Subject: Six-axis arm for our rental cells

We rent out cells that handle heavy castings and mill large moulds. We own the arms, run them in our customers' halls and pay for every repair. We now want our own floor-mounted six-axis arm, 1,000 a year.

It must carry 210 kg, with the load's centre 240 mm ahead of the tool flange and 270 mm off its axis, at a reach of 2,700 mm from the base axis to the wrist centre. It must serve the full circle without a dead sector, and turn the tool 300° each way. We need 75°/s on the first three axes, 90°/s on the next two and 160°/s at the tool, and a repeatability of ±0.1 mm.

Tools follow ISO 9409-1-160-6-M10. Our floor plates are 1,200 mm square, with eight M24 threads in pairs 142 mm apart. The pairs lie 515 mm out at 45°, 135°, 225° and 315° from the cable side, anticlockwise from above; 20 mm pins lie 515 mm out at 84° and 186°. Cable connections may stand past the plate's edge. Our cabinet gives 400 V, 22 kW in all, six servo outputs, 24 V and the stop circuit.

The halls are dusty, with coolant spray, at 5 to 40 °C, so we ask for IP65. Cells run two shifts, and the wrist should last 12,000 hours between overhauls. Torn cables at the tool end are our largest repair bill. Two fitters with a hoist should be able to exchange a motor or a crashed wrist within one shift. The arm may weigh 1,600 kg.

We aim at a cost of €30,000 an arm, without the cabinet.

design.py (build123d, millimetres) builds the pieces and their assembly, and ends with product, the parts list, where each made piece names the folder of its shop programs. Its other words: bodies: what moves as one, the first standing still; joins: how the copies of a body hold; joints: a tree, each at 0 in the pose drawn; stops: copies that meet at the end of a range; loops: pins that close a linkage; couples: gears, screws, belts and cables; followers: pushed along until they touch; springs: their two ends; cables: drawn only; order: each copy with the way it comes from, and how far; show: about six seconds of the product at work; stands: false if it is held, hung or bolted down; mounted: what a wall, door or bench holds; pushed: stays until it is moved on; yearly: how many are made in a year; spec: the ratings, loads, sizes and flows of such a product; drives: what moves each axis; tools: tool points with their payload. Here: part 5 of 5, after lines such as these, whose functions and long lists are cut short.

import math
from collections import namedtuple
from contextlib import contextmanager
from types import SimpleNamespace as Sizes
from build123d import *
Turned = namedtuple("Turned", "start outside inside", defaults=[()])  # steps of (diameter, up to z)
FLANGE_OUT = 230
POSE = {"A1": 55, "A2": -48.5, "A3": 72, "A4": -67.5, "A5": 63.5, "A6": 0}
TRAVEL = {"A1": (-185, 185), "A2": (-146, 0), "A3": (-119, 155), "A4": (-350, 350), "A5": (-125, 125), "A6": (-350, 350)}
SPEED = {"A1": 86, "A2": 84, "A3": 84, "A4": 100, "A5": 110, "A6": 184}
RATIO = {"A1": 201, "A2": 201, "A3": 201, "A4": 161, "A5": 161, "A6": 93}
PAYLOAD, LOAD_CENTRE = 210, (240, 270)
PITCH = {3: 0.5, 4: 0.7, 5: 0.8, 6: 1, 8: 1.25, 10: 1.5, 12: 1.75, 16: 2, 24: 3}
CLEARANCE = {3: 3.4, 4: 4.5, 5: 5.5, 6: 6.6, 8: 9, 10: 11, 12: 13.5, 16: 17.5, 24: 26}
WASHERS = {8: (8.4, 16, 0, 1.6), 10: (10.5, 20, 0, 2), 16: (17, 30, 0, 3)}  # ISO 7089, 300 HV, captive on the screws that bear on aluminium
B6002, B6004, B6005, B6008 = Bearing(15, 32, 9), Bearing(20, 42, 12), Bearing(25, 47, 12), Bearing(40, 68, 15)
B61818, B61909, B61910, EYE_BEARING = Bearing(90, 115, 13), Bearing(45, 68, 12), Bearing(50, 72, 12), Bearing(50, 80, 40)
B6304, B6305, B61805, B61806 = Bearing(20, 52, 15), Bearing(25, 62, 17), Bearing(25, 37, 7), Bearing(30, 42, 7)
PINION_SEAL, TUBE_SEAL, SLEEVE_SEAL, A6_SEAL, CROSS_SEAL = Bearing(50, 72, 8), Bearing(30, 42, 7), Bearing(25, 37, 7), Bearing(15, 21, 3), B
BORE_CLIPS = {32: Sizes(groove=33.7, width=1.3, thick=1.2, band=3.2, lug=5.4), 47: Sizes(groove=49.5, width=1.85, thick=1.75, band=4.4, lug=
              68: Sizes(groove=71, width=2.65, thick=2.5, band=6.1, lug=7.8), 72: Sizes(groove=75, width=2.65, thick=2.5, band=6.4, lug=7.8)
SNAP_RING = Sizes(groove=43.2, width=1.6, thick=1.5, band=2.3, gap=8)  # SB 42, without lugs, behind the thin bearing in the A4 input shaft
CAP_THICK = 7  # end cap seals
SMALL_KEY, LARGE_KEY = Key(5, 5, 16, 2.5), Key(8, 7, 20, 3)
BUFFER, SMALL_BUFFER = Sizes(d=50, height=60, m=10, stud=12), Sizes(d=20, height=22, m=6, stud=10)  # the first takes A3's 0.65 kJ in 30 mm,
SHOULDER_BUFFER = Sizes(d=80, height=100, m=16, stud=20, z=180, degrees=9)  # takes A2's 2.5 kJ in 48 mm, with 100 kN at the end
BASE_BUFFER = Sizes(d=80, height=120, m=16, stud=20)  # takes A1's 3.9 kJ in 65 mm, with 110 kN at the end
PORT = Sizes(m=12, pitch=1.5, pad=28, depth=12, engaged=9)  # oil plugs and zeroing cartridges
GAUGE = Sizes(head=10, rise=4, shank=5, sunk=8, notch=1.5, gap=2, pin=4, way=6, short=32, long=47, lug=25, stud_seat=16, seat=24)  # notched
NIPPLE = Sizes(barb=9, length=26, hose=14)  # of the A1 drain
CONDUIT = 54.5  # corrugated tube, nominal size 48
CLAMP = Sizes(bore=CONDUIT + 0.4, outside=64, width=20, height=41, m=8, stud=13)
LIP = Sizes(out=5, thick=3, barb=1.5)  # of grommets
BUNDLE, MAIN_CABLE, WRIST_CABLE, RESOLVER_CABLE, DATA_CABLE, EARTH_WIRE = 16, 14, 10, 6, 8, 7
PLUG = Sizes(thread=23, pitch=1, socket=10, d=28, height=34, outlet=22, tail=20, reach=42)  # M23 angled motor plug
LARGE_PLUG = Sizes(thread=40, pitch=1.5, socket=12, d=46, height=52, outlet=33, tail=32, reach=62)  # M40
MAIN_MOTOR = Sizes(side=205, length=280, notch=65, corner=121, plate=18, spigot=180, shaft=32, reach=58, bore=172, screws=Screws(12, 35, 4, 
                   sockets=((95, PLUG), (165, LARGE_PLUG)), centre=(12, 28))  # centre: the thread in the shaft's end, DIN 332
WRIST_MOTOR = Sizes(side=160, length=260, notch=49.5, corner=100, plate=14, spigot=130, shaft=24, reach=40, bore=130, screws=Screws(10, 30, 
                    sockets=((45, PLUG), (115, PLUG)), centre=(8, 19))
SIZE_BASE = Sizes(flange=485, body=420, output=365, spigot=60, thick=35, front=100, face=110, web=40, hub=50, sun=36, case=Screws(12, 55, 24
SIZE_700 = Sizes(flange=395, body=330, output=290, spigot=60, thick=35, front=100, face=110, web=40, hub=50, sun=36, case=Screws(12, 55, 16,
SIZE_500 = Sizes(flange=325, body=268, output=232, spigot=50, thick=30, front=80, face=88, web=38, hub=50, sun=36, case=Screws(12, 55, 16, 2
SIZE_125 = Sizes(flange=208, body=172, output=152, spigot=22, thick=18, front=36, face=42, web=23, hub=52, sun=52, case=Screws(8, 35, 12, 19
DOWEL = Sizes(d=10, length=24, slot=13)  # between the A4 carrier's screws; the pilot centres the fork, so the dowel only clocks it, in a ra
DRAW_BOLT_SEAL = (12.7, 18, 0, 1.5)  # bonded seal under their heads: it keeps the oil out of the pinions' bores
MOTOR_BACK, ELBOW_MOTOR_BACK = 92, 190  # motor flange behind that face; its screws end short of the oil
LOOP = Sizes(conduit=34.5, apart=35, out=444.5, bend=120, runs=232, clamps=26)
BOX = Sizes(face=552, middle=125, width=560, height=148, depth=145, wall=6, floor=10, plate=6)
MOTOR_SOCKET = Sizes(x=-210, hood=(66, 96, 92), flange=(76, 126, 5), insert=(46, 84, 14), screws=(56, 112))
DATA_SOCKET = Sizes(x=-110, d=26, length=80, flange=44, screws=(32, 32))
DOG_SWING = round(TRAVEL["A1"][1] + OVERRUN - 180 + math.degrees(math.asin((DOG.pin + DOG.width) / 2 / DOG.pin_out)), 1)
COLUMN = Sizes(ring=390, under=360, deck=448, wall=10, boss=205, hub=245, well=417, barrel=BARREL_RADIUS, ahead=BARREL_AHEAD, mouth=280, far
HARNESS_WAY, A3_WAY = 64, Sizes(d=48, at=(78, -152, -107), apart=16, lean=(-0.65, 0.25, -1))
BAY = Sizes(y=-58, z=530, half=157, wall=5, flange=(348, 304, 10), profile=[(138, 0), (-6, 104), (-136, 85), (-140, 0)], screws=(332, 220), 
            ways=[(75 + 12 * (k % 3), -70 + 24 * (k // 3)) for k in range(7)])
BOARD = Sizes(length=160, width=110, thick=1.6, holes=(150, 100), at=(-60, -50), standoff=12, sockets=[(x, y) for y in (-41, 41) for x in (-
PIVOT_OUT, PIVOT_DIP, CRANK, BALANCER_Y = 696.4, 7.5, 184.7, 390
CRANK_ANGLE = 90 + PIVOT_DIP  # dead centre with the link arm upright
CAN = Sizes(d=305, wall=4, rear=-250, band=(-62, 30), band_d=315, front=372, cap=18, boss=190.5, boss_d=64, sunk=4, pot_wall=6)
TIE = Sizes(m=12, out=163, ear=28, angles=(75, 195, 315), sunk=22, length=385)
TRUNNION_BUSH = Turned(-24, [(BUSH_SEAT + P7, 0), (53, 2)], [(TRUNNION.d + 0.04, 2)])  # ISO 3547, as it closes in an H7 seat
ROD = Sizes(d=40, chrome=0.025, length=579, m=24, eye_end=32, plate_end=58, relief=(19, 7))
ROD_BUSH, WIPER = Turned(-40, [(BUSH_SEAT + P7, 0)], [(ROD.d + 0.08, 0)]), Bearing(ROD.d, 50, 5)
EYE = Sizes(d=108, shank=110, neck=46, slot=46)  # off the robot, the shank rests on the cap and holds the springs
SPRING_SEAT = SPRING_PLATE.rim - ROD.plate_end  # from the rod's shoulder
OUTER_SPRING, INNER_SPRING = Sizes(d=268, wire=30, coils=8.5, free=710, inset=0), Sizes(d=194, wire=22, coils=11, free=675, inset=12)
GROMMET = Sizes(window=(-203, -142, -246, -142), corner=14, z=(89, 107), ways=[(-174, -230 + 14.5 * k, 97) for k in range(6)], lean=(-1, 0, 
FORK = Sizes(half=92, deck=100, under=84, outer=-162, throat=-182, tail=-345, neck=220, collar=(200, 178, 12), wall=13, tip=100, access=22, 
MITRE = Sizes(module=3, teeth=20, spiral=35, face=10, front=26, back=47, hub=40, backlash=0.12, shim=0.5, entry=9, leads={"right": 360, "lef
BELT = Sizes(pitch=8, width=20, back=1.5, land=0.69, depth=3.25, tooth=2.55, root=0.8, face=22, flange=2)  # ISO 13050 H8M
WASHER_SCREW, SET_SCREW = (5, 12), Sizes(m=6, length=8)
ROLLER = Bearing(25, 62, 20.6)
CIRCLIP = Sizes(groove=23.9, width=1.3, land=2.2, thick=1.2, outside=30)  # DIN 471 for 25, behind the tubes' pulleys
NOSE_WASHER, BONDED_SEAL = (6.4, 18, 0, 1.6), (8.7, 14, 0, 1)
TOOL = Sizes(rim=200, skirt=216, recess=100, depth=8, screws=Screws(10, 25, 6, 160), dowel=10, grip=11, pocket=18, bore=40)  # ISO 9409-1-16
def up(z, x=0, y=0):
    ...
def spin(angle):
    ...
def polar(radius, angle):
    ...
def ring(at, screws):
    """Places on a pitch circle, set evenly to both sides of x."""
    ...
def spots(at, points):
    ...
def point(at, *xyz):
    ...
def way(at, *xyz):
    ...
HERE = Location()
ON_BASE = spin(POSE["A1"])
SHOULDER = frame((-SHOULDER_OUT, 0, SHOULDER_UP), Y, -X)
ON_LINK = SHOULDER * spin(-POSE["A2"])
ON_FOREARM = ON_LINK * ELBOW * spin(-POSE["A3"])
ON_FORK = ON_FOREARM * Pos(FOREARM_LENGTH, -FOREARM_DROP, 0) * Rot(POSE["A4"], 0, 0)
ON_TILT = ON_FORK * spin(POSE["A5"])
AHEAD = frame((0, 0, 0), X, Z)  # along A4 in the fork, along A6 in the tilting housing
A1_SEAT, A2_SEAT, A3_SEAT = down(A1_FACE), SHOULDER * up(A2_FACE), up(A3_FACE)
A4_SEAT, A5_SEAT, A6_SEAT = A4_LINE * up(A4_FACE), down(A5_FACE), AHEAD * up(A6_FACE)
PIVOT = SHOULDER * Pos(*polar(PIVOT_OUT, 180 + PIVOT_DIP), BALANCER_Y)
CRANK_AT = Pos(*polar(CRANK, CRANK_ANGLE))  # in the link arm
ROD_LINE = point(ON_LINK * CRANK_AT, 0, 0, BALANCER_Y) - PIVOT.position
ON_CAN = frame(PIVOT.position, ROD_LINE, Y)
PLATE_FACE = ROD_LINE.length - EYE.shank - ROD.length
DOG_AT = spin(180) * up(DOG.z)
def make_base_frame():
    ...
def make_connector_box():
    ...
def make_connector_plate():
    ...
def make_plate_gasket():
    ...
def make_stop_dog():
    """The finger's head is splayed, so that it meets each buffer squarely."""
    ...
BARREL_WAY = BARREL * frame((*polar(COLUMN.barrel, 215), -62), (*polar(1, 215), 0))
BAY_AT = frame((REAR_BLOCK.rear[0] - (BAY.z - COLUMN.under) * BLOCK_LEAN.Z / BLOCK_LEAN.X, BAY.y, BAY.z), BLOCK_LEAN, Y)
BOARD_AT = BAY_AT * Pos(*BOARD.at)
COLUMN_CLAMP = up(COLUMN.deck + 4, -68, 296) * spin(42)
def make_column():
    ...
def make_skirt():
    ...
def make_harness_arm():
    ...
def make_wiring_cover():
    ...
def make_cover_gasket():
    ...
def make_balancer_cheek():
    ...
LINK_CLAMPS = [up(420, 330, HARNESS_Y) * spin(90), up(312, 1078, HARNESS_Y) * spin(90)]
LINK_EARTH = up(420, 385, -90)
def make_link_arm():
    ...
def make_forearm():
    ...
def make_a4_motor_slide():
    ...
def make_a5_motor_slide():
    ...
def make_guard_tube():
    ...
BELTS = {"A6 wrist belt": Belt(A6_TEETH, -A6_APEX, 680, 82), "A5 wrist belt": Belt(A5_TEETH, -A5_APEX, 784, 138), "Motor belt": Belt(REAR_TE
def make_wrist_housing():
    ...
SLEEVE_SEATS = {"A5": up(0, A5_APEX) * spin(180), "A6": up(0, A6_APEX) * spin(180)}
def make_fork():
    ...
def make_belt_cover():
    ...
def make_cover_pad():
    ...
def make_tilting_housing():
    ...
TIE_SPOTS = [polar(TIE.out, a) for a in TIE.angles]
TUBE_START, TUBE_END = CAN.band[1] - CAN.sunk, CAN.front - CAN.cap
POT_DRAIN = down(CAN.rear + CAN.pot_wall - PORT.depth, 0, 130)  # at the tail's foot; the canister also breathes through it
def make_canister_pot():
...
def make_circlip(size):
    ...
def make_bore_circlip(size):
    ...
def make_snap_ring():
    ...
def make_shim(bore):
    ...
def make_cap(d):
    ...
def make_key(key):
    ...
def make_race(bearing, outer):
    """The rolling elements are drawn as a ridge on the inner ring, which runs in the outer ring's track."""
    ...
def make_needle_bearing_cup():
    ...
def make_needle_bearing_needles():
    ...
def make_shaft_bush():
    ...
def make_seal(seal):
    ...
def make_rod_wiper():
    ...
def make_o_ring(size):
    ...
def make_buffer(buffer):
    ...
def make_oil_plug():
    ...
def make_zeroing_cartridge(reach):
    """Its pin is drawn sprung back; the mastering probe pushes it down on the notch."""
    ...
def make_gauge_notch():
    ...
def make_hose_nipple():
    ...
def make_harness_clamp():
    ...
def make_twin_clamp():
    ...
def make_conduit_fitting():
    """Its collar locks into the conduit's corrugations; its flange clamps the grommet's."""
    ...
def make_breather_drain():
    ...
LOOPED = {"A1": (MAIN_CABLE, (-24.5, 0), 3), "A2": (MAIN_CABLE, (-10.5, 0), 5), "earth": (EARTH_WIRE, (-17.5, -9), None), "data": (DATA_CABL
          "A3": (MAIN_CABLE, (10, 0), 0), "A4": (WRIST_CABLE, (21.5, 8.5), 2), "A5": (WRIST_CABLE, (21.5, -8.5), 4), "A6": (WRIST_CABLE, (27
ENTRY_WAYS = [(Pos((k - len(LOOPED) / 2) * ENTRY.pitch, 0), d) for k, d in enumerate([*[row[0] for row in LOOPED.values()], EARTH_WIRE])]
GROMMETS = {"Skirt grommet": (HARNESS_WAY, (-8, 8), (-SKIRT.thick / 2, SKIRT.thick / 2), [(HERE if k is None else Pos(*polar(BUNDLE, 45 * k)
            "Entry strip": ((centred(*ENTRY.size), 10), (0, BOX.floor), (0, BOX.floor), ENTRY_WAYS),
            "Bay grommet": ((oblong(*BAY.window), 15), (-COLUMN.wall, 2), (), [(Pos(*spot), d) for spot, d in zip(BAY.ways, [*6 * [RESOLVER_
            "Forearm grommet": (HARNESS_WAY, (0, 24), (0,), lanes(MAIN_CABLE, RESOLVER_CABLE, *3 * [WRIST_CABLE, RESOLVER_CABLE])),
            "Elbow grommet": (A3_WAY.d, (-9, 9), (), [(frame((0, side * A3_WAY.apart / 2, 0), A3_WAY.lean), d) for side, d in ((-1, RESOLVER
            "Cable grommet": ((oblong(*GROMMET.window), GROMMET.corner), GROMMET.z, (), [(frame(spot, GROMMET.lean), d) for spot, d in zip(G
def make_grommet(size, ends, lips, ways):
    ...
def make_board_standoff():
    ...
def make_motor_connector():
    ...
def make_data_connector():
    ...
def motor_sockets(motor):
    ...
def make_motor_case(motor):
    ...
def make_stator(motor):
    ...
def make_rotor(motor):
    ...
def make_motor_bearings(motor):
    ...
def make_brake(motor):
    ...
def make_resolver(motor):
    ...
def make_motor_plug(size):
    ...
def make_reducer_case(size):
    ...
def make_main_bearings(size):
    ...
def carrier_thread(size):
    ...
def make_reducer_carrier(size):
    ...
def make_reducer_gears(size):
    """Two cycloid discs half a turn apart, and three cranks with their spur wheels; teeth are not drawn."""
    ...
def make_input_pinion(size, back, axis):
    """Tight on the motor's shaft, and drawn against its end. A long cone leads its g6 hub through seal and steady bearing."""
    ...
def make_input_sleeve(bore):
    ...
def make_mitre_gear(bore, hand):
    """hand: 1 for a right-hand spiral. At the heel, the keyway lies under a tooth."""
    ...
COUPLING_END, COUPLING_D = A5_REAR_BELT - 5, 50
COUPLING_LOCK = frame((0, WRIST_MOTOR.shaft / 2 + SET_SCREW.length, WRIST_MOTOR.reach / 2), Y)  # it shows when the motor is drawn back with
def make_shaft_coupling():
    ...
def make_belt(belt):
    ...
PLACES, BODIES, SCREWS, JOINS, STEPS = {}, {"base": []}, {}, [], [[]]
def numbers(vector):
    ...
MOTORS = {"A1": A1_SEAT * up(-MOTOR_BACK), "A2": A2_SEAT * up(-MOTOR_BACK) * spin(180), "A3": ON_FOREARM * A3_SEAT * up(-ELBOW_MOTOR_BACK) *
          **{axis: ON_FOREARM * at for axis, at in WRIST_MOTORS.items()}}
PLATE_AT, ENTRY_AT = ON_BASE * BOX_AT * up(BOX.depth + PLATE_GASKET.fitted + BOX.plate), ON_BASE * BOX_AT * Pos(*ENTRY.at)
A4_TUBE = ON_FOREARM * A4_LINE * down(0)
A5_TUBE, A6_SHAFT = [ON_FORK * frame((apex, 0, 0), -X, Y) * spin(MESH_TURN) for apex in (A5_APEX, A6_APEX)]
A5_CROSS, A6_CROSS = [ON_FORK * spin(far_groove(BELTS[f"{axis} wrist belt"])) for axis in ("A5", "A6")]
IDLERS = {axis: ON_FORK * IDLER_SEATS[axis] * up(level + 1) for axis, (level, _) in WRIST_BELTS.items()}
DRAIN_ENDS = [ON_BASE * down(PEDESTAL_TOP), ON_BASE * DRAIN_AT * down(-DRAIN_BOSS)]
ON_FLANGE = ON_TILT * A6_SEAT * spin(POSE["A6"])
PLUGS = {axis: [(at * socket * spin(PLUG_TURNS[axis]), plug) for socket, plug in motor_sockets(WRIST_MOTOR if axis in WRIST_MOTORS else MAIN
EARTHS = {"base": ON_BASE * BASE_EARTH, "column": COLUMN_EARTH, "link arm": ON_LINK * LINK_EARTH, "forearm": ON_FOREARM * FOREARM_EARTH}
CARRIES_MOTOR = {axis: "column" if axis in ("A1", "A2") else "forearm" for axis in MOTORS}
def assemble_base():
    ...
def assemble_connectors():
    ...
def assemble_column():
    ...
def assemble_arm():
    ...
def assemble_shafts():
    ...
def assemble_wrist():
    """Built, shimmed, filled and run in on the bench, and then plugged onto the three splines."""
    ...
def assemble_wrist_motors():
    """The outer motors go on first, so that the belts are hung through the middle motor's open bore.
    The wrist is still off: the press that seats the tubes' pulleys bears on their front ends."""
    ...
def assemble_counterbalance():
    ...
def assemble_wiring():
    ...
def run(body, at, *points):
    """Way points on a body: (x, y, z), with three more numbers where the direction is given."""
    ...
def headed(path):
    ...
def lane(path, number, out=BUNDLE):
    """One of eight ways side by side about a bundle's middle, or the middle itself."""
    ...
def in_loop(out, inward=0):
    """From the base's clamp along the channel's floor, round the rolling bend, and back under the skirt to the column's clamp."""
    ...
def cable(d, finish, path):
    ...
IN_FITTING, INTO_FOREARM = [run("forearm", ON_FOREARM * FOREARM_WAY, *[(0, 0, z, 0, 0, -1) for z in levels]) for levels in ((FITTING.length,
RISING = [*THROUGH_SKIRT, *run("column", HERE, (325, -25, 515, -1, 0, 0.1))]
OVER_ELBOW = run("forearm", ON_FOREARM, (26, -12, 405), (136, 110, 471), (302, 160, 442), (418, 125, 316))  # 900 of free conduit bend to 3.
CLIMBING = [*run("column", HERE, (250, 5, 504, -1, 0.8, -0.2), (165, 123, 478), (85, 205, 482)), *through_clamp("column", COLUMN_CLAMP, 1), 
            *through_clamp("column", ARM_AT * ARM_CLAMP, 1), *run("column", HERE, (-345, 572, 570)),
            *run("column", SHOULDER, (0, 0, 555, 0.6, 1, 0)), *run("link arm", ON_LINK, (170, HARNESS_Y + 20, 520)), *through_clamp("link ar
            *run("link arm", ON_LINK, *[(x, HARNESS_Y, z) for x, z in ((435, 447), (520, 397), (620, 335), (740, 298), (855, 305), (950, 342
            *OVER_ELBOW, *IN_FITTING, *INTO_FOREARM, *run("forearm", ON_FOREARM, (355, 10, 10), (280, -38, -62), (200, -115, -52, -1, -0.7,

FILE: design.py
def harness():
    sockets = [run("column", BOARD_AT, (x, y, BOARD.standoff + BOARD.thick + 7, 0, 0, 1)) for x, y in [*BOARD.sockets, BOARD.data]]

    def from_board(k):
        x, y = BAY.ways[k]
        start = BAY_AT.inverse() * Pos(sockets[k][0][1])
        return sockets[k] + run("column", BAY_AT, ((start.position.X + x) / 2, (start.position.Y + y) / 2, 52 + 0.08 * (x - start.position.X)), (x, y, 5, 0, 0, -1), (x, y, -COLUMN.wall, 0, 0, -1))

    def branch(axis, k):
        """From the bundle to a motor's resolver plug (k = 0) or power plug (k = 1)."""
        place, plug = PLUGS[axis][k]
        end = run(CARRIES_MOTOR[axis], place, (plug.reach, 0, plug.outlet, -1, 0, 0))
        if axis == "A1":
            return run("column", HERE, (200, -85, 555 - 25 * k)) + end
        if axis == "A2":
            return run("column", HERE, (190, -125, 495 - 14 * k), (10, -180, 490 - 14 * k), (-90, -130, 525 - 14 * k)) + run("column", BARREL_WAY, (14 * k - 7, 0, 0, 0, 0, -1)) + end
        if axis == "A3":
            return run("forearm", ON_FOREARM * Pos(*A3_WAY.at), (0, (k - 0.5) * A3_WAY.apart, 0, *A3_WAY.lean)) + end
        x, y, z = GROMMET.ways[2 * ["A5", "A6", "A4"].index(axis) + k]
        return run("forearm", ON_FOREARM, (80, y * 0.6 - 35, 5), (-85, y, 50), (x, y, z, *GROMMET.lean)) + end

    def from_box(k, socket):
        """From a connector's back through the entry strip."""
        contact = (4 * k - 14, 24) if socket is MOTOR_SOCKET else (0, 0)
        return run("base", PLATE_AT * Pos(socket.x, 0), (*contact, -MOTOR_SOCKET.insert[2], 0, 0, -1)) + run("base", ENTRY_AT * ENTRY_WAYS[k][0], *[(0, 0, z, 0, 0, -1) for z in (BOX.floor + LIP.thick, -LIP.thick)])

    def to_column(name):
        _, place, number = LOOPED[name]
        out, inward = place
        return [*from_box(list(LOOPED).index(name), DATA_SOCKET if name == "data" else MOTOR_SOCKET), *run("base", ON_BASE * spin(2), (LOOP.out + out, 0, 158 + inward, 0, 1, -0.2)), *in_loop(*place),
                *run("column", spin(7), (LOOP.out - 10 + 0.8 * out, 0, 290 - inward, 0, -1, 0)), *lane(RISING, number)]

    cables = [cable(DATA_CABLE, "green rubber", to_column("data")[:-1] + [(body, p, heading and -heading) for body, p, heading in from_board(6)[::-1]])]
    for k, axis in enumerate(MOTORS):
        on_arm, (d, _, number) = CARRIES_MOTOR[axis] == "forearm", LOOPED[axis]
        cables.append(cable(d, "black rubber", to_column(axis) + (lane(CLIMBING, number) if on_arm else []) + branch(axis, 1)))
        cables.append(cable(RESOLVER_CABLE, "black rubber", from_board(k) + run("column", HERE, (335, 10 + 8 * (k % 2), 498 + 6 * k, -1, -0.2, 0)) + (lane(CLIMBING, number + 1) if on_arm else []) + branch(axis, 0)))

    def lug(body, toward):
        side = point(EARTHS[body].inverse(), *toward[1])
        return run(body, EARTHS[body], (*polar(9, math.degrees(math.atan2(side.Y, side.X))), 4))

    middle = headed(CLIMBING)
    grips = [point(at, 0, 0, CLAMP.height) for at in (COLUMN_CLAMP, ON_LINK * LINK_CLAMPS[0])] + [OVER_ELBOW[0][1], INTO_FOREARM[0][1]]
    column, link, elbow, forearm = [[p for _, p, _ in middle].index(grip) for grip in grips]
    tied_on = run("link arm", ON_LINK, *[(x, LINK_EARTH.position.Y, z) for x, z in ((480, 413), (700, 387), (850, 364), (980, 339))]) + lane(CLIMBING, 0, (CONDUIT + EARTH_WIRE) / 2)[elbow:forearm - 2]
    for start, path, end in ((None, from_box(-1, MOTOR_SOCKET) + run("base", ON_BASE, (515, 10, 165, 0, 1, 0)), "base"), (None, to_column("earth") + middle[:column - 1], "column"),
                             ("column", middle[column:link + 1], "link arm"), ("link arm", tied_on, "forearm")):
        cables.append(cable(EARTH_WIRE, "green rubber", (lug(start, path[0]) if start else []) + path + lug(end, path[-1])))
    cables += [*[cable(LOOP.conduit, "black plastic", in_loop(side * LOOP.apart / 2)) for side in (-1, 1)], cable(CONDUIT, "black plastic", middle[column:forearm])]
    drain = run("base", DRAIN_ENDS[0], (0, 0, NIPPLE.length, 0, 0, 1)) + run("base", DRAIN_ENDS[1], (0, 0, 380, 0, 0, -1), (0, 0, NIPPLE.length, 0, 0, -1))
    return cables + [cable(NIPPLE.hose, "black rubber", drain)]


for stage in (assemble_base, assemble_column, assemble_arm, assemble_shafts, assemble_wrist_motors, assemble_wrist, assemble_counterbalance, assemble_wiring, assemble_connectors):
    stage()


def copies(piece, shape):
    return [place * shape for place in PLACES[piece]]


def screws(piece):
    return copies(piece, make_screw(*SCREWS[piece]))


if __name__ == "__main__":
    assembly = Compound(children=[
        *copies("Base frame", make_base_frame()),  # Base frame
        *copies("Stop dog", make_stop_dog()),  # Stop dog
        *copies("Base buffer", make_buffer(BASE_BUFFER)),  # Base buffer
        *copies("Shoulder buffer", make_buffer(SHOULDER_BUFFER)),  # Shoulder buffer
        *copies("Stop buffer", make_buffer(BUFFER)),  # Stop buffer
        *copies("Earth terminal", make_rings((6.4, 14, 0, 1))),  # Earth terminal
        *screws("Lid screw"),  # Lid screw
        *copies("Harness clamp", make_harness_clamp()),  # Harness clamp
        *copies("Twin clamp", make_twin_clamp()),  # Twin clamp
        *copies("Conduit fitting", make_conduit_fitting()),  # Conduit fitting
        *copies("Zeroing cartridge", make_zeroing_cartridge(GAUGE.short)),  # Zeroing cartridge
        *copies("Long zeroing cartridge", make_zeroing_cartridge(GAUGE.long)),  # Long zeroing cartridge
        *copies("Gauge notch", make_gauge_notch()),  # Gauge notch
        *copies("Column", make_column()),  # Column
        *copies("Stop pin", make_stop_pin()),  # Stop pin
        *copies("Pinion seal", make_seal(PINION_SEAL)),  # Pinion seal
        *copies("Base reducer case", make_reducer_case(SIZE_BASE)),  # Base reducer case
        *copies("Base reducer main bearings", make_main_bearings(SIZE_BASE)),  # Base reducer main bearings
        *copies("Base reducer O-ring", make_o_ring(SIZE_BASE)),  # Base reducer O-ring
        *copies("Base reducer carrier", make_reducer_carrier(SIZE_BASE)),  # Base reducer carrier
        *copies("Base reducer cycloid set", make_reducer_gears(SIZE_BASE)),  # Base reducer cycloid set
        *copies("Base input pinion", make_input_pinion(SIZE_BASE, MOTOR_BACK, "A1")),  # Base input pinion
        *copies("Draw bolt seal", make_rings(DRAW_BOLT_SEAL)),  # Draw bolt seal
        *screws("Draw bolt"),  # Draw bolt
        *copies("Input pinion", make_input_pinion(SIZE_700, MOTOR_BACK, "A2")),  # Input pinion
        *copies("Reducer 700 case", make_reducer_case(SIZE_700)),  # Reducer 700 case
        *copies("Reducer 700 main bearings", make_main_bearings(SIZE_700)),  # Reducer 700 main bearings
        *copies("Reducer 700 O-ring", make_o_ring(SIZE_700)),  # Reducer 700 O-ring
        *copies("Reducer 700 carrier", make_reducer_carrier(SIZE_700)),  # Reducer 700 carrier
        *copies("Reducer 700 cycloid set", make_reducer_gears(SIZE_700)),  # Reducer 700 cycloid set
        *screws("A1 case screw"),  # A1 case screw
        *copies("Skirt", make_skirt()),  # Skirt
        *copies("Skirt grommet", make_grommet(*GROMMETS["Skirt grommet"])),  # Skirt grommet
        *screws("A1 carrier screw"),  # A1 carrier screw
        *copies("Hose nipple", make_hose_nipple()),  # Hose nipple
        *copies("Harness arm", make_harness_arm()),  # Harness arm
        *screws("Arm screw"),  # Arm screw
        *copies("Oil plug", make_oil_plug()),  # Oil plug
        *copies("Main motor case", make_motor_case(MAIN_MOTOR)),  # Main motor case
        *copies("Main motor stator", make_stator(MAIN_MOTOR)),  # Main motor stator
        *copies("Main motor bearings", make_motor_bearings(MAIN_MOTOR)),  # Main motor bearings
        *copies("Main motor brake", make_brake(MAIN_MOTOR)),  # Main motor brake
        *copies("Main motor resolver", make_resolver(MAIN_MOTOR)),  # Main motor resolver
        *copies("Main motor rotor", make_rotor(MAIN_MOTOR)),  # Main motor rotor
        *screws("Main motor screw"),  # Main motor screw
        *screws("A2 case screw"),  # A2 case screw
        *copies("Link arm", make_link_arm()),  # Link arm
        *copies("Washer M16", make_rings(WASHERS[16])),  # Washer M16
        *screws("A2 carrier screw"),  # A2 carrier screw
        *copies("Forearm", make_forearm()),  # Forearm
        *copies("Long input pinion", make_input_pinion(SIZE_500, ELBOW_MOTOR_BACK, "A3")),  # Long input pinion
        *screws("Long draw bolt"),  # Long draw bolt
        *copies("Bearing 61910 inner ring", make_race(B61910, outer=False)),  # Bearing 61910 inner ring
        *copies("Bearing 61910 outer ring", make_race(B61910, outer=True)),  # Bearing 61910 outer ring
        *copies("Reducer 500 case", make_reducer_case(SIZE_500)),  # Reducer 500 case
        *copies("Reducer 500 main bearings", make_main_bearings(SIZE_500)),  # Reducer 500 main bearings
        *copies("Reducer 500 O-ring", make_o_ring(SIZE_500)),  # Reducer 500 O-ring
        *copies("Reducer 500 carrier", make_reducer_carrier(SIZE_500)),  # Reducer 500 carrier
        *copies("Reducer 500 cycloid set", make_reducer_gears(SIZE_500)),  # Reducer 500 cycloid set
        *screws("A3 case screw"),  # A3 case screw
        *copies("Blanking plug", make_rings((0, CLEARANCE[6], -8, 0))),  # Blanking plug
        *screws("A3 carrier screw"),  # A3 carrier screw
        *copies("Shoulder lid", make_shoulder_lid()),  # Shoulder lid
        *copies("Elbow lid", make_elbow_lid()),  # Elbow lid
        *copies("A4 tube", make_a4_tube()),  # A4 tube
        *copies("Bearing 6008 inner ring", make_race(B6008, outer=False)),  # Bearing 6008 inner ring
        *copies("Bearing 6008 outer ring", make_race(B6008, outer=True)),  # Bearing 6008 outer ring
        *copies("Wrist housing", make_wrist_housing()),  # Wrist housing
        *copies("Guard tube", make_guard_tube()),  # Guard tube
        *copies("Bearing 61909 inner ring", make_race(B61909, outer=False)),  # Bearing 61909 inner ring
        *copies("Bearing 61909 outer ring", make_race(B61909, outer=True)),  # Bearing 61909 outer ring
        *copies("Bonded seal", make_rings(BONDED_SEAL)),  # Bonded seal
        *screws("Wrist screw"),  # Wrist screw
        *copies("Tube seal", make_seal(TUBE_SEAL)),  # Tube seal
        *copies("Large key", make_key(LARGE_KEY)),  # Large key
        *copies("A4 input gear", make_input_sleeve(B6008.bore)),  # A4 input gear
        *copies("Reducer 125 case", make_reducer_case(SIZE_125)),  # Reducer 125 case
        *copies("Reducer 125 main bearings", make_main_bearings(SIZE_125)),  # Reducer 125 main bearings
        *copies("Reducer 125 O-ring", make_o_ring(SIZE_125)),  # Reducer 125 O-ring
        *copies("Reducer 125 carrier", make_reducer_carrier(SIZE_125)),  # Reducer 125 carrier
        *copies("Reducer 125 cycloid set", make_reducer_gears(SIZE_125)),  # Reducer 125 cycloid set
        *screws("A4 case screw"),  # A4 case screw
        *copies("A4 input shaft", make_a4_input_shaft()),  # A4 input shaft
        *copies("A5 input tube", make_a5_input_tube()),  # A5 input tube
        *copies("A6 input shaft", make_a6_input_shaft()),  # A6 input shaft
        *copies("Spline sleeve", make_spline_sleeve()),  # Spline sleeve
        *copies("Bearing 61805 inner ring", make_race(B61805, outer=False)),  # Bearing 61805 inner ring
        *copies("Bearing 61805 outer ring", make_race(B61805, outer=True)),  # Bearing 61805 outer ring
        *copies("Bearing 61806 inner ring", make_race(B61806, outer=False)),  # Bearing 61806 inner ring
        *copies("Bearing 61806 outer ring", make_race(B61806, outer=True)),  # Bearing 61806 outer ring
        *copies("Bearing 6304 inner ring", make_race(B6304, outer=False)),  # Bearing 6304 inner ring
        *copies("Bearing 6304 outer ring", make_race(B6304, outer=True)),  # Bearing 6304 outer ring
        *copies("Bearing 6305 inner ring", make_race(B6305, outer=False)),  # Bearing 6305 inner ring
        *copies("Bearing 6305 outer ring", make_race(B6305, outer=True)),  # Bearing 6305 outer ring
        *copies("Needle bearing cup", make_needle_bearing_cup()),  # Needle bearing cup
        *copies("Needle bearing needles", make_needle_bearing_needles()),  # Needle bearing needles
        *copies("Sleeve seal", make_seal(SLEEVE_SEAL)),  # Sleeve seal
        *copies("Cross shaft seal", make_rings((*CROSS_SEAL[:2], 0, CROSS_SEAL.width))),  # Cross shaft seal
        *screws("Pilot screw"),  # Pilot screw
        *copies("Dowel", make_turned(Turned(0, [(DOWEL.d, DOWEL.length)]))),  # Dowel
        *copies("A5 tube", make_a5_tube()),  # A5 tube
        *copies("Shaft bush", make_shaft_bush()),  # Shaft bush
        *copies("Neck pilot", make_neck_pilot()),  # Neck pilot
        *copies("Bearing 6005 inner ring", make_race(B6005, outer=False)),  # Bearing 6005 inner ring
        *copies("Bearing 6005 outer ring", make_race(B6005, outer=True)),  # Bearing 6005 outer ring
        *copies("Small key", make_key(SMALL_KEY)),  # Small key
        *copies("Mitre gear 25", make_mitre_gear(25, -1)),  # Mitre gear 25
        *copies("A6 shaft", make_a6_shaft()),  # A6 shaft
        *copies("A6 shaft seal", make_rings((*A6_SEAL[:2], 0, A6_SEAL.width))),  # A6 shaft seal
        *copies("Bore circlip 32", make_bore_circlip(BORE_CLIPS[32])),  # Bore circlip 32
        *copies("Bore circlip 47", make_bore_circlip(BORE_CLIPS[47])),  # Bore circlip 47
        *copies("Bore circlip 68", make_bore_circlip(BORE_CLIPS[68])),  # Bore circlip 68
        *copies("Bore circlip 72", make_bore_circlip(BORE_CLIPS[72])),  # Bore circlip 72
        *copies("Snap ring", make_snap_ring()),  # Snap ring
        *copies("Shim 20", make_shim(20)),  # Shim 20
        *copies("Shim 25", make_shim(25)),  # Shim 25
        *copies("Set screw", make_set_screw()),  # Set screw
        *copies("Fork", make_fork()),  # Fork
        *copies("Washer M10", make_rings(WASHERS[10])),  # Washer M10
        *screws("A4 carrier screw"),  # A4 carrier screw
        *copies("Bearing 6002 inner ring", make_race(B6002, outer=False)),  # Bearing 6002 inner ring
        *copies("Bearing 6002 outer ring", make_race(B6002, outer=True)),  # Bearing 6002 outer ring
        *copies("Nose washer", make_rings(NOSE_WASHER)),  # Nose washer
        *copies("Nose cap", make_cap(B6002.outside)),  # Nose cap
        *copies("Sealing cap", make_cap(FORK.access)),  # Sealing cap
        *copies("Small buffer", make_buffer(SMALL_BUFFER)),  # Small buffer
        *copies("Tilting housing", make_tilting_housing()),  # Tilting housing
        *copies("Gear sleeve", make_gear_sleeve()),  # Gear sleeve
        *copies("Long gear shaft", make_long_gear_shaft()),  # Long gear shaft
        *copies("Bearing 6004 inner ring", make_race(B6004, outer=False)),  # Bearing 6004 inner ring
        *copies("Bearing 6004 outer ring", make_race(B6004, outer=True)),  # Bearing 6004 outer ring
        *copies("Mitre gear 20", make_mitre_gear(20, 1)),  # Mitre gear 20
        *copies("Mitre gear 20 left", make_mitre_gear(20, -1)),  # Mitre gear 20 left
        *screws("Sleeve screw"),  # Sleeve screw
        *copies("A5 input gear", make_input_sleeve(B6002.bore)),  # A5 input gear
        *screws("A5 case screw"),  # A5 case screw
        *copies("A6 input gear", make_input_sleeve(B6004.bore)),  # A6 input gear
        *copies("Flange reducer case", make_reducer_case(SIZE_125)),  # Flange reducer case
        *copies("Flange reducer main bearings", make_main_bearings(SIZE_125)),  # Flange reducer main bearings
        *copies("Flange reducer O-ring", make_o_ring(SIZE_125)),  # Flange reducer O-ring
        *copies("Flange reducer carrier", make_reducer_carrier(SIZE_125)),  # Flange reducer carrier
        *copies("Flange reducer cycloid set", make_reducer_gears(SIZE_125)),  # Flange reducer cycloid set
        *screws("A6 case screw"),  # A6 case screw
        *copies("Tool flange", make_tool_flange()),  # Tool flange
        *copies("Flange cap", make_cap(TOOL.bore)),  # Flange cap
        *screws("A6 carrier screw"),  # A6 carrier screw
        *copies("Centring plug", make_centring_plug()),  # Centring plug
        *screws("A5 carrier screw"),  # A5 carrier screw
        *copies("Fork lid", make_fork_lid()),  # Fork lid
        *copies("A5 cross shaft", make_a5_cross_shaft()),  # A5 cross shaft
        *copies("Bearing 61818 inner ring", make_race(B61818, outer=False)),  # Bearing 61818 inner ring
        *copies("Bearing 61818 outer ring", make_race(B61818, outer=True)),  # Bearing 61818 outer ring
        *copies("Wrist trunnion", make_wrist_trunnion()),  # Wrist trunnion
        *copies("A6 cross shaft", make_a6_cross_shaft()),  # A6 cross shaft
        *screws("Trunnion screw"),  # Trunnion screw
        *copies("Short gear shaft", make_short_gear_shaft()),  # Short gear shaft
        *copies("A6 cross pulley", make_a6_cross_pulley()),  # A6 cross pulley
        *copies("A6 neck pulley", make_a6_neck_pulley()),  # A6 neck pulley
        *copies("A6 wrist belt", make_belt(BELTS["A6 wrist belt"])),  # A6 wrist belt
        *copies("Pulley washer", make_pulley_washer()),  # Pulley washer
        *copies("Large pulley washer", make_large_pulley_washer()),  # Large pulley washer
        *screws("Washer screw"),  # Washer screw
        *copies("A5 neck pulley", make_a5_neck_pulley()),  # A5 neck pulley
        *copies("A5 cross pulley", make_a5_cross_pulley()),  # A5 cross pulley
        *copies("A5 wrist belt", make_belt(BELTS["A5 wrist belt"])),  # A5 wrist belt
        *copies("A6 idler post", make_a6_idler_post()),  # A6 idler post
        *copies("A5 idler post", make_a5_idler_post()),  # A5 idler post
        *copies("Idler eccentric", make_idler_eccentric()),  # Idler eccentric
        *copies("Idler roller inner ring", make_race(ROLLER, outer=False)),  # Idler roller inner ring
        *copies("Idler roller outer ring", make_race(ROLLER, outer=True)),  # Idler roller outer ring
        *screws("A6 idler screw"),  # A6 idler screw
        *screws("A5 idler screw"),  # A5 idler screw
        *copies("Belt cover", make_belt_cover()),  # Belt cover
        *screws("Belt cover screw"),  # Belt cover screw
        *copies("Cover pad", make_cover_pad()),  # Cover pad
        *copies("A4 tube pulley", make_a4_tube_pulley()),  # A4 tube pulley
        *copies("Motor belt", make_belt(BELTS["Motor belt"])),  # Motor belt
        *copies("A5 tube pulley", make_a5_tube_pulley()),  # A5 tube pulley
        *copies("Circlip", make_circlip(CIRCLIP)),  # Circlip
        *copies("Shaft coupling", make_shaft_coupling()),  # Shaft coupling
        *copies("A4 motor slide", make_a4_motor_slide()),  # A4 motor slide
        *copies("A5 motor slide", make_a5_motor_slide()),  # A5 motor slide
        *copies("Washer M8", make_rings(WASHERS[8])),  # Washer M8
        *screws("Slide screw"),  # Slide screw
        *copies("Wrist motor case", make_motor_case(WRIST_MOTOR)),  # Wrist motor case
        *copies("Wrist motor stator", make_stator(WRIST_MOTOR)),  # Wrist motor stator
        *copies("Wrist motor bearings", make_motor_bearings(WRIST_MOTOR)),  # Wrist motor bearings
        *copies("Wrist motor brake", make_brake(WRIST_MOTOR)),  # Wrist motor brake
        *copies("Wrist motor resolver", make_resolver(WRIST_MOTOR)),  # Wrist motor resolver
        *copies("Wrist motor rotor", make_rotor(WRIST_MOTOR)),  # Wrist motor rotor
        *copies("A4 motor pulley", make_a4_motor_pulley()),  # A4 motor pulley
        *screws("Wrist motor screw"),  # Wrist motor screw
        *copies("A5 motor pulley", make_a5_motor_pulley()),  # A5 motor pulley
        *copies("Trunnion pin", make_trunnion_pin()),  # Trunnion pin
        *copies("Canister cap", make_canister_cap()),  # Canister cap
        *copies("Rod wiper", make_rod_wiper()),  # Rod wiper
        *copies("Guide tube", make_guide_tube()),  # Guide tube
        *copies("Rod bush", make_turned(ROD_BUSH)),  # Rod bush
        *copies("Piston rod", make_piston_rod()),  # Piston rod
        *copies("Outer spring", make_outer_spring()),  # Outer spring
        *copies("Inner spring", make_inner_spring()),  # Inner spring
        *copies("Spring plate", make_spring_plate()),  # Spring plate
        *copies("Rod nut", make_nut(ROD.m, 36, 21.5)),  # Rod nut
        *copies("Canister tube", make_canister_tube()),  # Canister tube
        *copies("Canister pot", make_canister_pot()),  # Canister pot
        *copies("Trunnion bush", make_turned(TRUNNION_BUSH)),  # Trunnion bush
        *copies("Tie rod", make_rings((0, TIE.m, -TIE.length, 0))),  # Tie rod
        *copies("Tie nut", make_nut(TIE.m, 18, 10.8)),  # Tie nut
        *copies("Rod eye", make_rod_eye()),  # Rod eye
        *copies("Bearing SL045010 inner ring", make_race(EYE_BEARING, outer=False)),  # Bearing SL045010 inner ring
        *copies("Bearing SL045010 outer ring", make_race(EYE_BEARING, outer=True)),  # Bearing SL045010 outer ring
        *copies("Crank pin", make_crank_pin()),  # Crank pin
        *copies("Balancer cheek", make_balancer_cheek()),  # Balancer cheek
        *screws("Cheek screw"),  # Cheek screw
        *copies("Board standoff", make_board_standoff()),  # Board standoff
        *copies("Resolver board", make_resolver_board()),  # Resolver board
        *screws("Board screw"),  # Board screw
        *copies("Main power plug", make_motor_plug(LARGE_PLUG)),  # Main power plug
        *copies("Power plug", make_motor_plug(PLUG)),  # Power plug
        *copies("Resolver plug", make_motor_plug(PLUG)),  # Resolver plug
        *copies("Cable grommet", make_grommet(*GROMMETS["Cable grommet"])),  # Cable grommet
        *copies("Forearm grommet", make_grommet(*GROMMETS["Forearm grommet"])),  # Forearm grommet
        *copies("Elbow grommet", make_grommet(*GROMMETS["Elbow grommet"])),  # Elbow grommet
        *copies("Bay grommet", make_grommet(*GROMMETS["Bay grommet"])),  # Bay grommet
        *copies("Cover gasket", make_cover_gasket()),  # Cover gasket
        *copies("Wiring cover", make_wiring_cover()),  # Wiring cover
        *screws("Cover screw"),  # Cover screw
        *copies("Connector box", make_connector_box()),  # Connector box
        *copies("Entry strip", make_grommet(*GROMMETS["Entry strip"])),  # Entry strip
        *copies("Breather drain", make_breather_drain()),  # Breather drain
        *copies("Plate gasket", make_plate_gasket()),  # Plate gasket
        *screws("Box screw"),  # Box screw
        *copies("Connector plate", make_connector_plate()),  # Connector plate
        *copies("Motor connector", make_motor_connector()),  # Motor connector
        *screws("Connector screw"),  # Connector screw
        *copies("Data connector", make_data_connector()),  # Data connector
    ])


# ================================================================ product
ORANGE, BLACK = "#ff8000 paint", "#333333 paint"
IRON, ALLOY, SHEET, C45, TOUGH = "ductile iron", "aluminium A356", "steel DC01", "steel C45", "alloy steel 42CrMo4"

MADE = [(IRON, BLACK, ["Base frame", "Canister pot", "Canister cap", "Rod eye", "Spring plate"]),
        (IRON, ORANGE, ["Column", "Balancer cheek"]),
        (ALLOY, ORANGE, ["Link arm", "Forearm", "Wrist housing", "Fork", "Tilting housing", "Belt cover", "Wiring cover", "A4 motor slide", "A5 motor slide"]),
        ("aluminium 6063-T6", "aluminium", ["Guard tube"]),
        (ALLOY, BLACK, ["Connector box"]),
        (SHEET, ORANGE, ["Skirt", "Shoulder lid", "Elbow lid", "Fork lid"]),
        (SHEET, "zinc steel", ["Pulley washer", "Large pulley washer"]),
        ("structural steel S355", BLACK, ["Connector plate", "Stop dog", "Canister tube", "Harness arm"]),
        (C45, "blackened steel", [*PULLEYS, "Gear sleeve", "Wrist trunnion", "Neck pilot", "Centring plug", "Idler eccentric", "A5 idler post", "A6 idler post", "Guide tube"]),
        (TOUGH, "bright steel", [*list(SHAFTS)[:-1], "Spline sleeve", "Crank pin", "Trunnion pin", "Stop pin"]),
        (TOUGH, "blackened steel", ["Tool flange"]),
        (TOUGH, "chrome", ["Piston rod"]),
        ("case-hardening steel 16MnCr5", "bright steel", ["A6 input shaft"]),
        ("spring steel", "blackened steel", ["Outer spring", "Inner spring"]),
        ("rubber NBR", "black rubber", ["Cover pad", "Plate gasket"]),
        ("foam", "black rubber", ["Cover gasket"]),  # closed-cell EPDM
        ("FR4", "green", ["Resolver board"])]


def bought(name, grams, finish="bright steel", material=C45, threads=(), **more):
    return {"bought": name, "grams": grams, "finish": finish, "material": material, **({"threads": list(threads)} if threads else {}), **more}


def thread(d, start, end, at=HERE, male=True, pitch=None):
    return {"male": male, "d": d, "pitch": pitch or PITCH[d], "from": numbers(point(at, 0, 0, start)), "to": numbers(point(at, 0, 0, end))}


def motor_pieces(piece, motor, name, kilos):
    sockets = [thread(plug.thread, plug.socket, 0, at, pitch=plug.pitch) for at, plug in motor_sockets(motor)]
    centre = [thread(motor.centre[0], motor.reach, motor.reach - motor.centre[1], male=False)]
    return {f"{piece} case": bought(name, 220 * kilos, BLACK, ALLOY, sockets), f"{piece} stator": bought(name, 400 * kilos, "copper"), f"{piece} rotor": bought(name, 260 * kilos, threads=centre),
            f"{piece} bearings": bought(name, 25 * kilos), f"{piece} brake": bought(name, 80 * kilos, "zinc steel"), f"{piece} resolver": bought(name, 15 * kilos, "brass")}


def reducer_pieces(piece, size, name, kilos, inputs):
    holes = [thread(size.carrier.m, 0, -carrier_thread(size), at, male=False) for at in ring(up(size.face), size.carrier)]
    holes += [thread(PORT.m, size.face, size.face - PORT.depth, male=False, pitch=PORT.pitch)] * (size is SIZE_BASE)
    return {f"{piece} case": bought(name, 230 * kilos, "blackened steel"), f"{piece} main bearings": bought(name, 50 * kilos), f"{piece} O-ring": bought(name, 8, "black rubber", "rubber FKM"),
            f"{piece} carrier": bought(name, 380 * kilos, threads=holes), f"{piece} cycloid set": bought(name, 340 * kilos), **{gear: bought(name, grams) for gear, grams in inputs.items()}}


def bearing_pieces():
    balls = {6002: (B6002, 30), 6004: (B6004, 69), 6005: (B6005, 80), 6008: (B6008, 190), 6304: (B6304, 145), 6305: (B6305, 230),
             61805: (B61805, 22), 61806: (B61806, 26), 61818: (B61818, 280), 61909: (B61909, 130), 61910: (B61910, 140)}
    kinds = [*[(f"Bearing {number}", f"sealed ball bearing {number}-2RS", *row) for number, row in balls.items()],
             ("Bearing SL045010", "sealed cylindrical roller bearing SL045010", EYE_BEARING, 760), ("Idler roller", "track roller ball bearing LR5205-2RS", ROLLER, 340)]
    return {f"{piece} {race} ring": bought(f"{name}, {size.bore} x {size.outside} x {size.width}", round(grams * share), material="bearing steel 100Cr6")
            for piece, name, size, grams in kinds for race, share in (("inner", 0.3), ("outer", 0.7))}


PIECES = {
    **{name: {"folder": name.lower().replace(" ", "_"), "material": material, "finish": finish} for material, finish, names in MADE for name in names},
    **{name: {"bought": f"ISO4762 M{m}x{length}", "finish": "blackened steel"} for name, (m, length) in SCREWS.items()},
    **motor_pieces("Main motor", MAIN_MOTOR, "AC servo motor 400 V 5.4 kW, 17 N m at 3000 rpm, 36 N m continuous at standstill, 108 N m peak, with 24 V brake and resolver", 29),
    **motor_pieces("Wrist motor", WRIST_MOTOR, "AC servo motor 400 V 2.7 kW, 8.6 N m at 3000 rpm, 12 N m continuous at standstill, 36 N m peak, with 24 V brake and resolver", 14),
    **reducer_pieces("Base reducer", SIZE_BASE, "two-stage cycloidal reducer for base axes, 6860 N m, 201:1, with main bearings for 29400 N m of tilt", 140, {"Base input pinion": 1400}),
    **reducer_pieces("Reducer 700", SIZE_700, "two-stage cycloidal reducer size 700, 7000 N m, 201:1, with main bearings", 100, {"Input pinion": 1400}),
    **reducer_pieces("Reducer 500", SIZE_500, "two-stage cycloidal reducer size 500, 4900 N m, 201:1, with main bearings", 56, {"Long input pinion": 2600}),
    **reducer_pieces("Reducer 125", SIZE_125, "flat hollow cycloidal reducer size 125, 1225 N m, 161:1, with main bearings", 11, {"A4 input gear": 350, "A5 input gear": 800}),
    **reducer_pieces("Flange reducer", SIZE_125, "flat hollow cycloidal reducer size 125, 1225 N m, 93:1, with main bearings", 11, {"A6 input gear": 750}),
    **bearing_pieces(),
    **{name: bought(f"ground spiral mitre gear, module {MITRE.module}, {MITRE.teeth} teeth, {hand} hand, case-hardened, ISO grade 6, 45 N m, bore {bore} with keyway", grams, material="case-hardening steel 16MnCr5")
       for name, bore, hand, grams in (("Mitre gear 20", 20, "right", 220), ("Mitre gear 20 left", 20, "left", 220), ("Mitre gear 25", 25, "left", 195))},
    "Pinion seal": bought("rotary shaft seal 50 x 72 x 8, type A, FKM", 28, "black rubber", "rubber FKM"),
    **{f"Needle bearing {part}": bought("drawn cup needle bearing HK1512, 15 x 21 x 12", grams, material="bearing steel 100Cr6") for part, grams in (("cup", 6), ("needles", 5))},
    "Tube seal": bought("rotary shaft seal 30 x 42 x 7, type A, FKM", 10, "black rubber", "rubber FKM"),
    "Sleeve seal": bought("rotary shaft seal 25 x 37 x 7, type A, FKM", 8, "black rubber", "rubber FKM"),
    "Cross shaft seal": bought("rotary shaft seal 16 x 22 x 3, type G, FKM", 2, "black rubber", "rubber FKM"),
    "A6 shaft seal": bought("rotary shaft seal 15 x 21 x 3, type G, FKM", 2, "black rubber", "rubber FKM"),
    **{name: bought(f"end cap seal {d} x {CAP_THICK}, NBR", round(d / 4), "black rubber", "rubber NBR") for name, d in (("Sealing cap", FORK.access), ("Nose cap", B6002.outside), ("Flange cap", TOOL.bore))},
    **{f"Shim {bore}": bought(f"shim ring {bore} x {bore + 6} x {MITRE.shim}, chosen in steps of 0.05", round(0.043 * bore, 1)) for bore in (20, 25)},
    **{f"Washer M{m}": {"bought": f"ISO7089 M{m}", "finish": "blackened steel"} for m in WASHERS},
    "Dowel": {"bought": f"ISO2338 {DOWEL.d}x{DOWEL.length}"},
    "Small key": bought("round-ended key 5 x 5 x 16", 3),
    "Large key": bought("round-ended key 8 x 7 x 20", 8),
    **{name: bought(f"timing belt H8M, round-tooth 8 mm, {BELT.width} wide, endless, {size.length} long", round(0.1 * size.length), "black rubber", "rubber", flexible=True) for name, size in BELTS.items()},
    "Shaft coupling": bought("keyed shaft coupling 50 x 58, bores 24 and 15, 60 N m", 300, "aluminium", "aluminium 6061-T6",
                             [thread(SET_SCREW.m, (COUPLING_D - WRIST_MOTOR.shaft) / 2 - SET_SCREW.length, -SET_SCREW.length, COUPLING_LOCK, male=False)]),
    "Small buffer": bought("polyurethane stop buffer 20 x 22, stud M6", 12, "white plastic", "TPU", [thread(SMALL_BUFFER.m, 0, -SMALL_BUFFER.stud)]),
    **{name: bought(f"solid polyurethane stop buffer {b.d} x {b.height} with steel strike plate, stud M{b.m}, {energy} kJ", grams, "white plastic", "TPU", [thread(b.m, 0, -b.stud)])
       for name, b, energy, grams in (("Base buffer", BASE_BUFFER, 4, 1200), ("Shoulder buffer", SHOULDER_BUFFER, 3.3, 1080), ("Stop buffer", BUFFER, 0.78, 260))},
    "Hose nipple": bought("hose nipple M12x1.5 for 8 mm oil hose, with ear clamp", 25, "brass", "brass C360", [thread(PORT.m, 0, -PORT.engaged, pitch=PORT.pitch)]),
    "Oil plug": bought("taper screw plug DIN906 M12x1.5, coated with sealant", 7, "zinc steel", threads=[thread(PORT.m, 1, -PORT.engaged, pitch=PORT.pitch)]),
    **{name: bought(f"gauge cartridge M12x1.5 with sprung pin {reach} and protective cap", 38, "zinc steel", threads=[thread(PORT.m, 0, -PORT.engaged, pitch=PORT.pitch)])
       for name, reach in (("Zeroing cartridge", GAUGE.short), ("Long zeroing cartridge", GAUGE.long))},
    "Gauge notch": bought("hardened reference notch for a gauge cartridge, shank 5", 3, "zinc steel"),
    "Harness clamp": bought("hinged conduit clamp, nominal size 48, stud M8", 60, "black plastic", "PA6", [thread(CLAMP.m, 0, -CLAMP.stud)]),
    "Twin clamp": bought("hinged twin clamp for corrugated conduit, nominal size 29", 45, "black plastic", "PA6"),
    "Conduit fitting": bought("flanged fitting for corrugated conduit, nominal size 48, with locking collar", 110, "black plastic", "PA6-GF30"),
    "Breather drain": bought("breather drain M12x1.5 with sintered filter, IP66", 20, "nickel", "brass C360", [thread(PORT.m, 0, -PORT.engaged, pitch=PORT.pitch)]),
    "Rod bush": bought("wrapped plain bush 40 x 44 x 40, steel-backed PTFE", 80, "bronze"),
    "Rod wiper": bought("rod wiper 40 x 50 x 5, NBR in a metal case", 12, "black rubber", "rubber NBR"),
    "Shaft bush": bought("slit guide ring 14 x 17 x 15, bronze-filled PTFE", 3, "bronze", "PTFE", flexible=True),
    "Trunnion bush": bought("flanged plain bush 40 x 44 x 26, flange 53, steel-backed PTFE", 60, "bronze"),
    "Tie rod": {"bought": f"ROD M{TIE.m}x{TIE.length}", "finish": "blackened steel"},
    "Set screw": {"bought": f"ISO4026 M{SET_SCREW.m}x{SET_SCREW.length}", "finish": "blackened steel"},
    **{name: bought(f"split strain-relief grommet for {len(ways)} cables, NBR, IP65", 90, "black rubber", "rubber NBR") for name, (*_, ways) in GROMMETS.items()},
    "Blanking plug": bought("blanking plug 6.6 x 8, NBR", 1, "black rubber", "rubber NBR"),
    "Bonded seal": bought("bonded seal M8, 8.7 x 14 x 1, nitrile, 400 bar", 1, "zinc steel"),
    "Draw bolt seal": bought("bonded seal M12, 12.7 x 18 x 1.5, nitrile, 400 bar", 1, "zinc steel"),
    "Nose washer": bought("large washer ISO7093 M6, 18 x 1.6", 3, "zinc steel"),
    "Circlip": bought("shaft circlip DIN 471 25 x 1.2, groove 23.9 x 1.3", 2, "blackened steel", "spring steel", flexible=True),
    **{f"Bore circlip {bore}": bought(f"bore circlip DIN 472 {bore} x {c.thick}, groove {c.groove} x {c.width}", round(0.02 * bore * c.band * c.thick), "blackened steel", "spring steel", flexible=True)
       for bore, c in BORE_CLIPS.items()},
    "Snap ring": bought(f"bore snap ring SB {B61806.outside} x {SNAP_RING.thick}, groove {SNAP_RING.groove} x {SNAP_RING.width}", 3, "blackened steel", "spring steel", flexible=True),
    "Tie nut": {"bought": "ISO4032 M12", "finish": "blackened steel"},
    "Rod nut": bought("prevailing-torque nut ISO7042 M24, class 10", 110, threads=[thread(ROD.m, 0, 21.5, male=False)]),
    "Motor connector": bought("keyed heavy-duty connector with hood and flange gasket, IP65, 9 x 70 A and 9 x 40 A 690 V, 12 x 10 A, with earth", 900, BLACK, "aluminium A380"),
    "Data connector": bought("keyed circular flange connector M23 with gasket, IP67, 17 poles, 7 A", 90, "nickel", "brass C360"),
    "Earth terminal": bought("ring terminal M6, 16 mm2", 1, "tin", "copper"),
    **{name: bought(f"keyed angled plug M{plug.thread}, {poles}", grams, BLACK, "zinc", [thread(plug.thread, 0, plug.socket + 1, male=False, pitch=plug.pitch)])
       for name, plug, poles, grams in (("Main power plug", LARGE_PLUG, "6 poles, 70 A 630 V", 380), ("Power plug", PLUG, "6 poles, 30 A 630 V", 120), ("Resolver plug", PLUG, "12 poles", 120))},
    "Board standoff": bought("hexagon standoff M3 x 12, male and female", 3, "brass", "brass C360", [thread(3, 0, -6), thread(3, BOARD.standoff, BOARD.standoff - 7, male=False)])}
PIECES["Piston rod"]["threads"] = [thread(ROD.m, *ends) for ends in ROD_THREADS]
PIECES["Canister pot"]["threads"] = [thread(TIE.m, 0, -TIE.sunk - 3, at, male=False) for at in spots(up(CAN.band[1]), TIE_SPOTS)] + [thread(PORT.m, 0, -PORT.depth, POT_DRAIN, male=False, pitch=PORT.pitch)]
PIECES["Rod eye"]["threads"] = [thread(ROD.m, -EYE.shank, ROD.eye_end + 5 - EYE.shank, male=False)]


def hinge(name, on, moves, at, side=1, **more):
    return {"name": name, "type": "hinge", "on": on, "moves": moves, "at": numbers(at.position), "axis": numbers(way(at) * side), **more}


def axis_joint(name, *where):
    return hinge(name, *where, range=[end - POSE[name] for end in TRAVEL[name]])


def couple(follows, drive, *between, **more):
    return {"follows": follows, "drive": drive, "between": list(between), **more}


def drive(axis, motor, number, rated, peak, **more):
    return {"joint": axis, "by": [f"{motor} stator-{number}", f"{motor} rotor-{number}"], "rated": rated, "peak": peak, "speed": SPEED[axis], "brake": True, **more}


def rod_travel(a2):
    """How far the rod stands out beyond its drawn place, with A2 at that angle."""
    return round((point(SHOULDER * spin(-a2) * CRANK_AT, 0, 0, BALANCER_Y) - PIVOT.position).length - ROD_LINE.length, 1)


product = {
    "name": "Six-axis heavy-payload robot arm, 210 kg",
    "yearly": 1000,
    "pieces": PIECES,
    "bodies": BODIES,
    # Keys, lip seals, caps, rubber plugs and grommets are drawn at their fitted size, without the oversize that presses them
    "joins": JOINS,
    "joints": [
        axis_joint("A1", "base", "column", A1_SEAT),
        axis_joint("A2", "column", "link arm", A2_SEAT, -1),
        axis_joint("A3", "link arm", "forearm", ON_FOREARM * A3_SEAT, -1),
        axis_joint("A4", "forearm", "fork", ON_FOREARM * A4_SEAT),
        axis_joint("A5", "fork", "tilting housing", ON_FORK),
        axis_joint("A6", "tilting housing", "flange", ON_FLANGE),
        # The A6 rotor runs in its motor, the A5 tube partly in the A4 tube. Both are reckoned from the fork, and the cross shafts
        # from the tilting housing, so the one extra turn that they get from each turn of A4 or A5 is left out of the couples
        *[hinge(f"{axis} rotor", "fork" if axis == "A6" else CARRIES_MOTOR[axis], f"{axis} rotor", MOTORS[axis]) for axis in MOTORS],
        hinge("A4 tube", "forearm", "A4 tube", A4_TUBE, -1),
        hinge("A5 tube", "fork", "A5 tube", A5_TUBE),
        *[hinge(f"{axis} neck shaft", "fork", f"{axis} neck shaft", ON_FORK * at) for axis, at in SLEEVE_SEATS.items()],
        hinge("A5 cross shaft", "tilting housing", "A5 cross shaft", A5_CROSS),
        hinge("A6 cross shaft", "tilting housing", "A6 cross shaft", A6_CROSS),
        hinge("A6 input", "tilting housing", "A6 input", ON_TILT * AHEAD),
        *[hinge(f"{axis} idler", "fork", f"{axis} idler", at) for axis, at in IDLERS.items()],
        hinge("canister", "column", "canister", PIVOT),
        {"name": "rod", "type": "slide", "on": "canister", "moves": "rod", "at": numbers(PIVOT.position), "axis": numbers(way(ON_CAN)),
         "range": [rod_travel(CRANK_ANGLE - 180 - PIVOT_DIP) - 1, max(map(rod_travel, TRAVEL["A2"])) + 1]},
        hinge("stop dog", "base", "stop dog", ON_BASE * DOG_AT, range=[-DOG_SWING, DOG_SWING], lifts_off=True)],  # its weight keeps it on its ledge; the reducer lets it rise 2 mm only
    "stops": [{"joint": "stop dog", "at": side * DOG_SWING, "between": ["Stop dog-1", f"Base buffer-{k}"]} for k, side in ((1, -1), (2, 1))],
    "followers": [{"joint": "stop dog", "between": ["Stop dog-1", "Stop pin-1"], "pushed": True}],
    "loops": [{"between": ["rod", "link arm"], "at": numbers(PIVOT.position + ROD_LINE), "axis": [0, 1, 0]}],
    "springs": [{"copy": f"{name} spring-1", "from": ["rod", numbers(point(ON_CAN, 0, 0, PLATE_FACE + SPRING_SEAT + spring.inset))], "to": ["canister", numbers(point(ON_CAN, 0, 0, TUBE_END - spring.inset))]}
                for name, spring in (("Outer", OUTER_SPRING), ("Inner", INNER_SPRING))],
    "couples": [
        couple("A1 rotor", "A1", "Base input pinion-1", "Base reducer carrier-1", ratio=RATIO["A1"], unit=True),
        couple("A2 rotor", "A2", "Input pinion-1", "Reducer 700 carrier-1", ratio=-RATIO["A2"], unit=True),
        couple("A3 rotor", "A3", "Long input pinion-1", "Reducer 500 carrier-1", ratio=RATIO["A3"], unit=True),
        couple("A4 tube", "A4", "A4 input gear-1", "Reducer 125 carrier-1", ratio=RATIO["A4"], unit=True),
        couple("A4 rotor", "A4 tube", "A4 motor pulley-1", "A4 tube pulley-1", belt="Motor belt-1"),
        couple("A5 cross shaft", "A5", "A5 input gear-1", "Reducer 125 carrier-2", ratio=-RATIO["A5"], unit=True),
        couple("A5 neck shaft", "A5 cross shaft", "A5 neck pulley-1", "A5 cross pulley-1", belt="A5 wrist belt-1"),
        couple("A5 tube", "A5 neck shaft", "Mitre gear 25-1", "Mitre gear 20-3", ratio=-1),
        couple("A5 rotor", "A5 tube", "A5 motor pulley-1", "A5 tube pulley-1", belt="Motor belt-2"),
        couple("A6 input", "A6", "A6 input gear-1", "Flange reducer carrier-1", ratio=RATIO["A6"], unit=True),
        couple("A6 cross shaft", "A6 input", "Mitre gear 25-2", "Mitre gear 20-1", ratio=-1),
        couple("A6 neck shaft", "A6 cross shaft", "A6 neck pulley-1", "A6 cross pulley-1", belt="A6 wrist belt-1"),
        couple("A6 rotor", "A6 neck shaft", "Mitre gear 20 left-1", "Mitre gear 20-2", ratio=1)],
    # Rated is what an axis holds for good: the motor's standstill torque x ratio x 0.85 (wrist 0.8), or the reducer's rating where that is less.
    # Speed is reached for the second or two of a move (duty S3), on the motor's peak curve; without pause at that speed A1 to A3 would give 2900 N m,
    # A4 and A5 1100 and A6 640. Peak is the controller's limit, within the reducer's. A1's bearings carry 12,700 N m at rest and 26,400 at A2's peak.
    # The A2 figures leave out the counterbalance. The A6 motor turns with A5 as well as with A4
    "drives": [drive("A1", "Main motor", 2, 6100, 17500), drive("A2", "Main motor", 1, 6100, 17500), drive("A3", "Main motor", 3, 4900, 12250),
               drive("A4", "Wrist motor", 1, 1225, 2500), drive("A5", "Wrist motor", 2, 1225, 2500, **{"with": "A4"}), drive("A6", "Wrist motor", 3, 890, 2500, **{"with": "A4"})],
    "tools": [{"on": "Tool flange-1", "at": numbers(point(ON_TILT, FLANGE_OUT, 0, 0)), "payload_kg": PAYLOAD}],
    # Supply rails, all from the cabinet, which holds the six inverters and the two-channel stop circuit that cuts them and drops the brakes:
    #   400 V three-phase from a 600 V link, by the motor connector: A1 to A3 18 A (54 A for a second) on 4 x 6 mm2 and 70 A contacts,
    #   A4 to A6 8 A (24 A) on 4 x 2.5 mm2 and contacts of 30 A or more
    #   24 V for the brakes, by the motor connector: 1.3 A each, on two more cores of each motor's cable
    #   24 V, 0.3 A for the resolver board, by the data connector and the data cable, which also carries its RS-485 pair
    # Cables: the data cable, then for A1 to A6 a motor cable (connector to power plug) and a resolver and temperature cable (board J1 to J6 to resolver plug).
    # Then four earth wires of 16 mm2: motor connector to base, motor connector to column, column to link arm, link arm to forearm.
    # Last come the corrugated polyurethane conduits that the cables run in (two in the A1 loop; one from column to forearm), and the A1 drain hose.
    "cables": harness(),
    # Screws get thread locker. Motor flanges, gear sleeves, the wrist trunnion, the centring plug, the faces of the three hollow wrist carriers, lids, the belt cover and both ends of the canister tube are set in liquid sealant.
    # All six reducers and the mitre pairs run in oil
    "order": STEPS[0],
    "show": [{"move": {"A2": 14, "A3": -6, "A4": 67.5, "A5": -122}, "seconds": 1.3},
             {"move": {"A1": -45, "A2": -42, "A3": 8, "A5": -150, "A6": 120}, "seconds": 1.3},
             {"move": {"A1": -110, "A2": 5, "A3": -30, "A5": -155, "A6": 270}, "seconds": 1.3},
             {"move": {"A1": -50, "A2": -35, "A3": -25, "A4": -40, "A5": -20, "A6": 90}, "seconds": 1.4},
             {"move": {"A1": 0, "A2": 0, "A3": 0, "A4": 0, "A5": 0, "A6": 0}, "seconds": 1.2}],
    "stands": False,
    "mounted": ["Base frame-1"],
    # IP65 is the rating of motors, plugs, gear rooms, canister, connector box and wiring bay; the base's trough and the link arm are open and drain
    "spec": {"grams": 1400000, "volts": 400, "watts": 22000, "ip": 65, "mates": [["Tool flange-1", "PCD 160"]],
             "loads": [{"on": "Tool flange-1", "newtons": round(9.81 * PAYLOAD), "way": [0, 0, -1], "at": numbers(point(ON_TILT, FLANGE_OUT + LOAD_CENTRE[0], LOAD_CENTRE[1], 0))}]}}
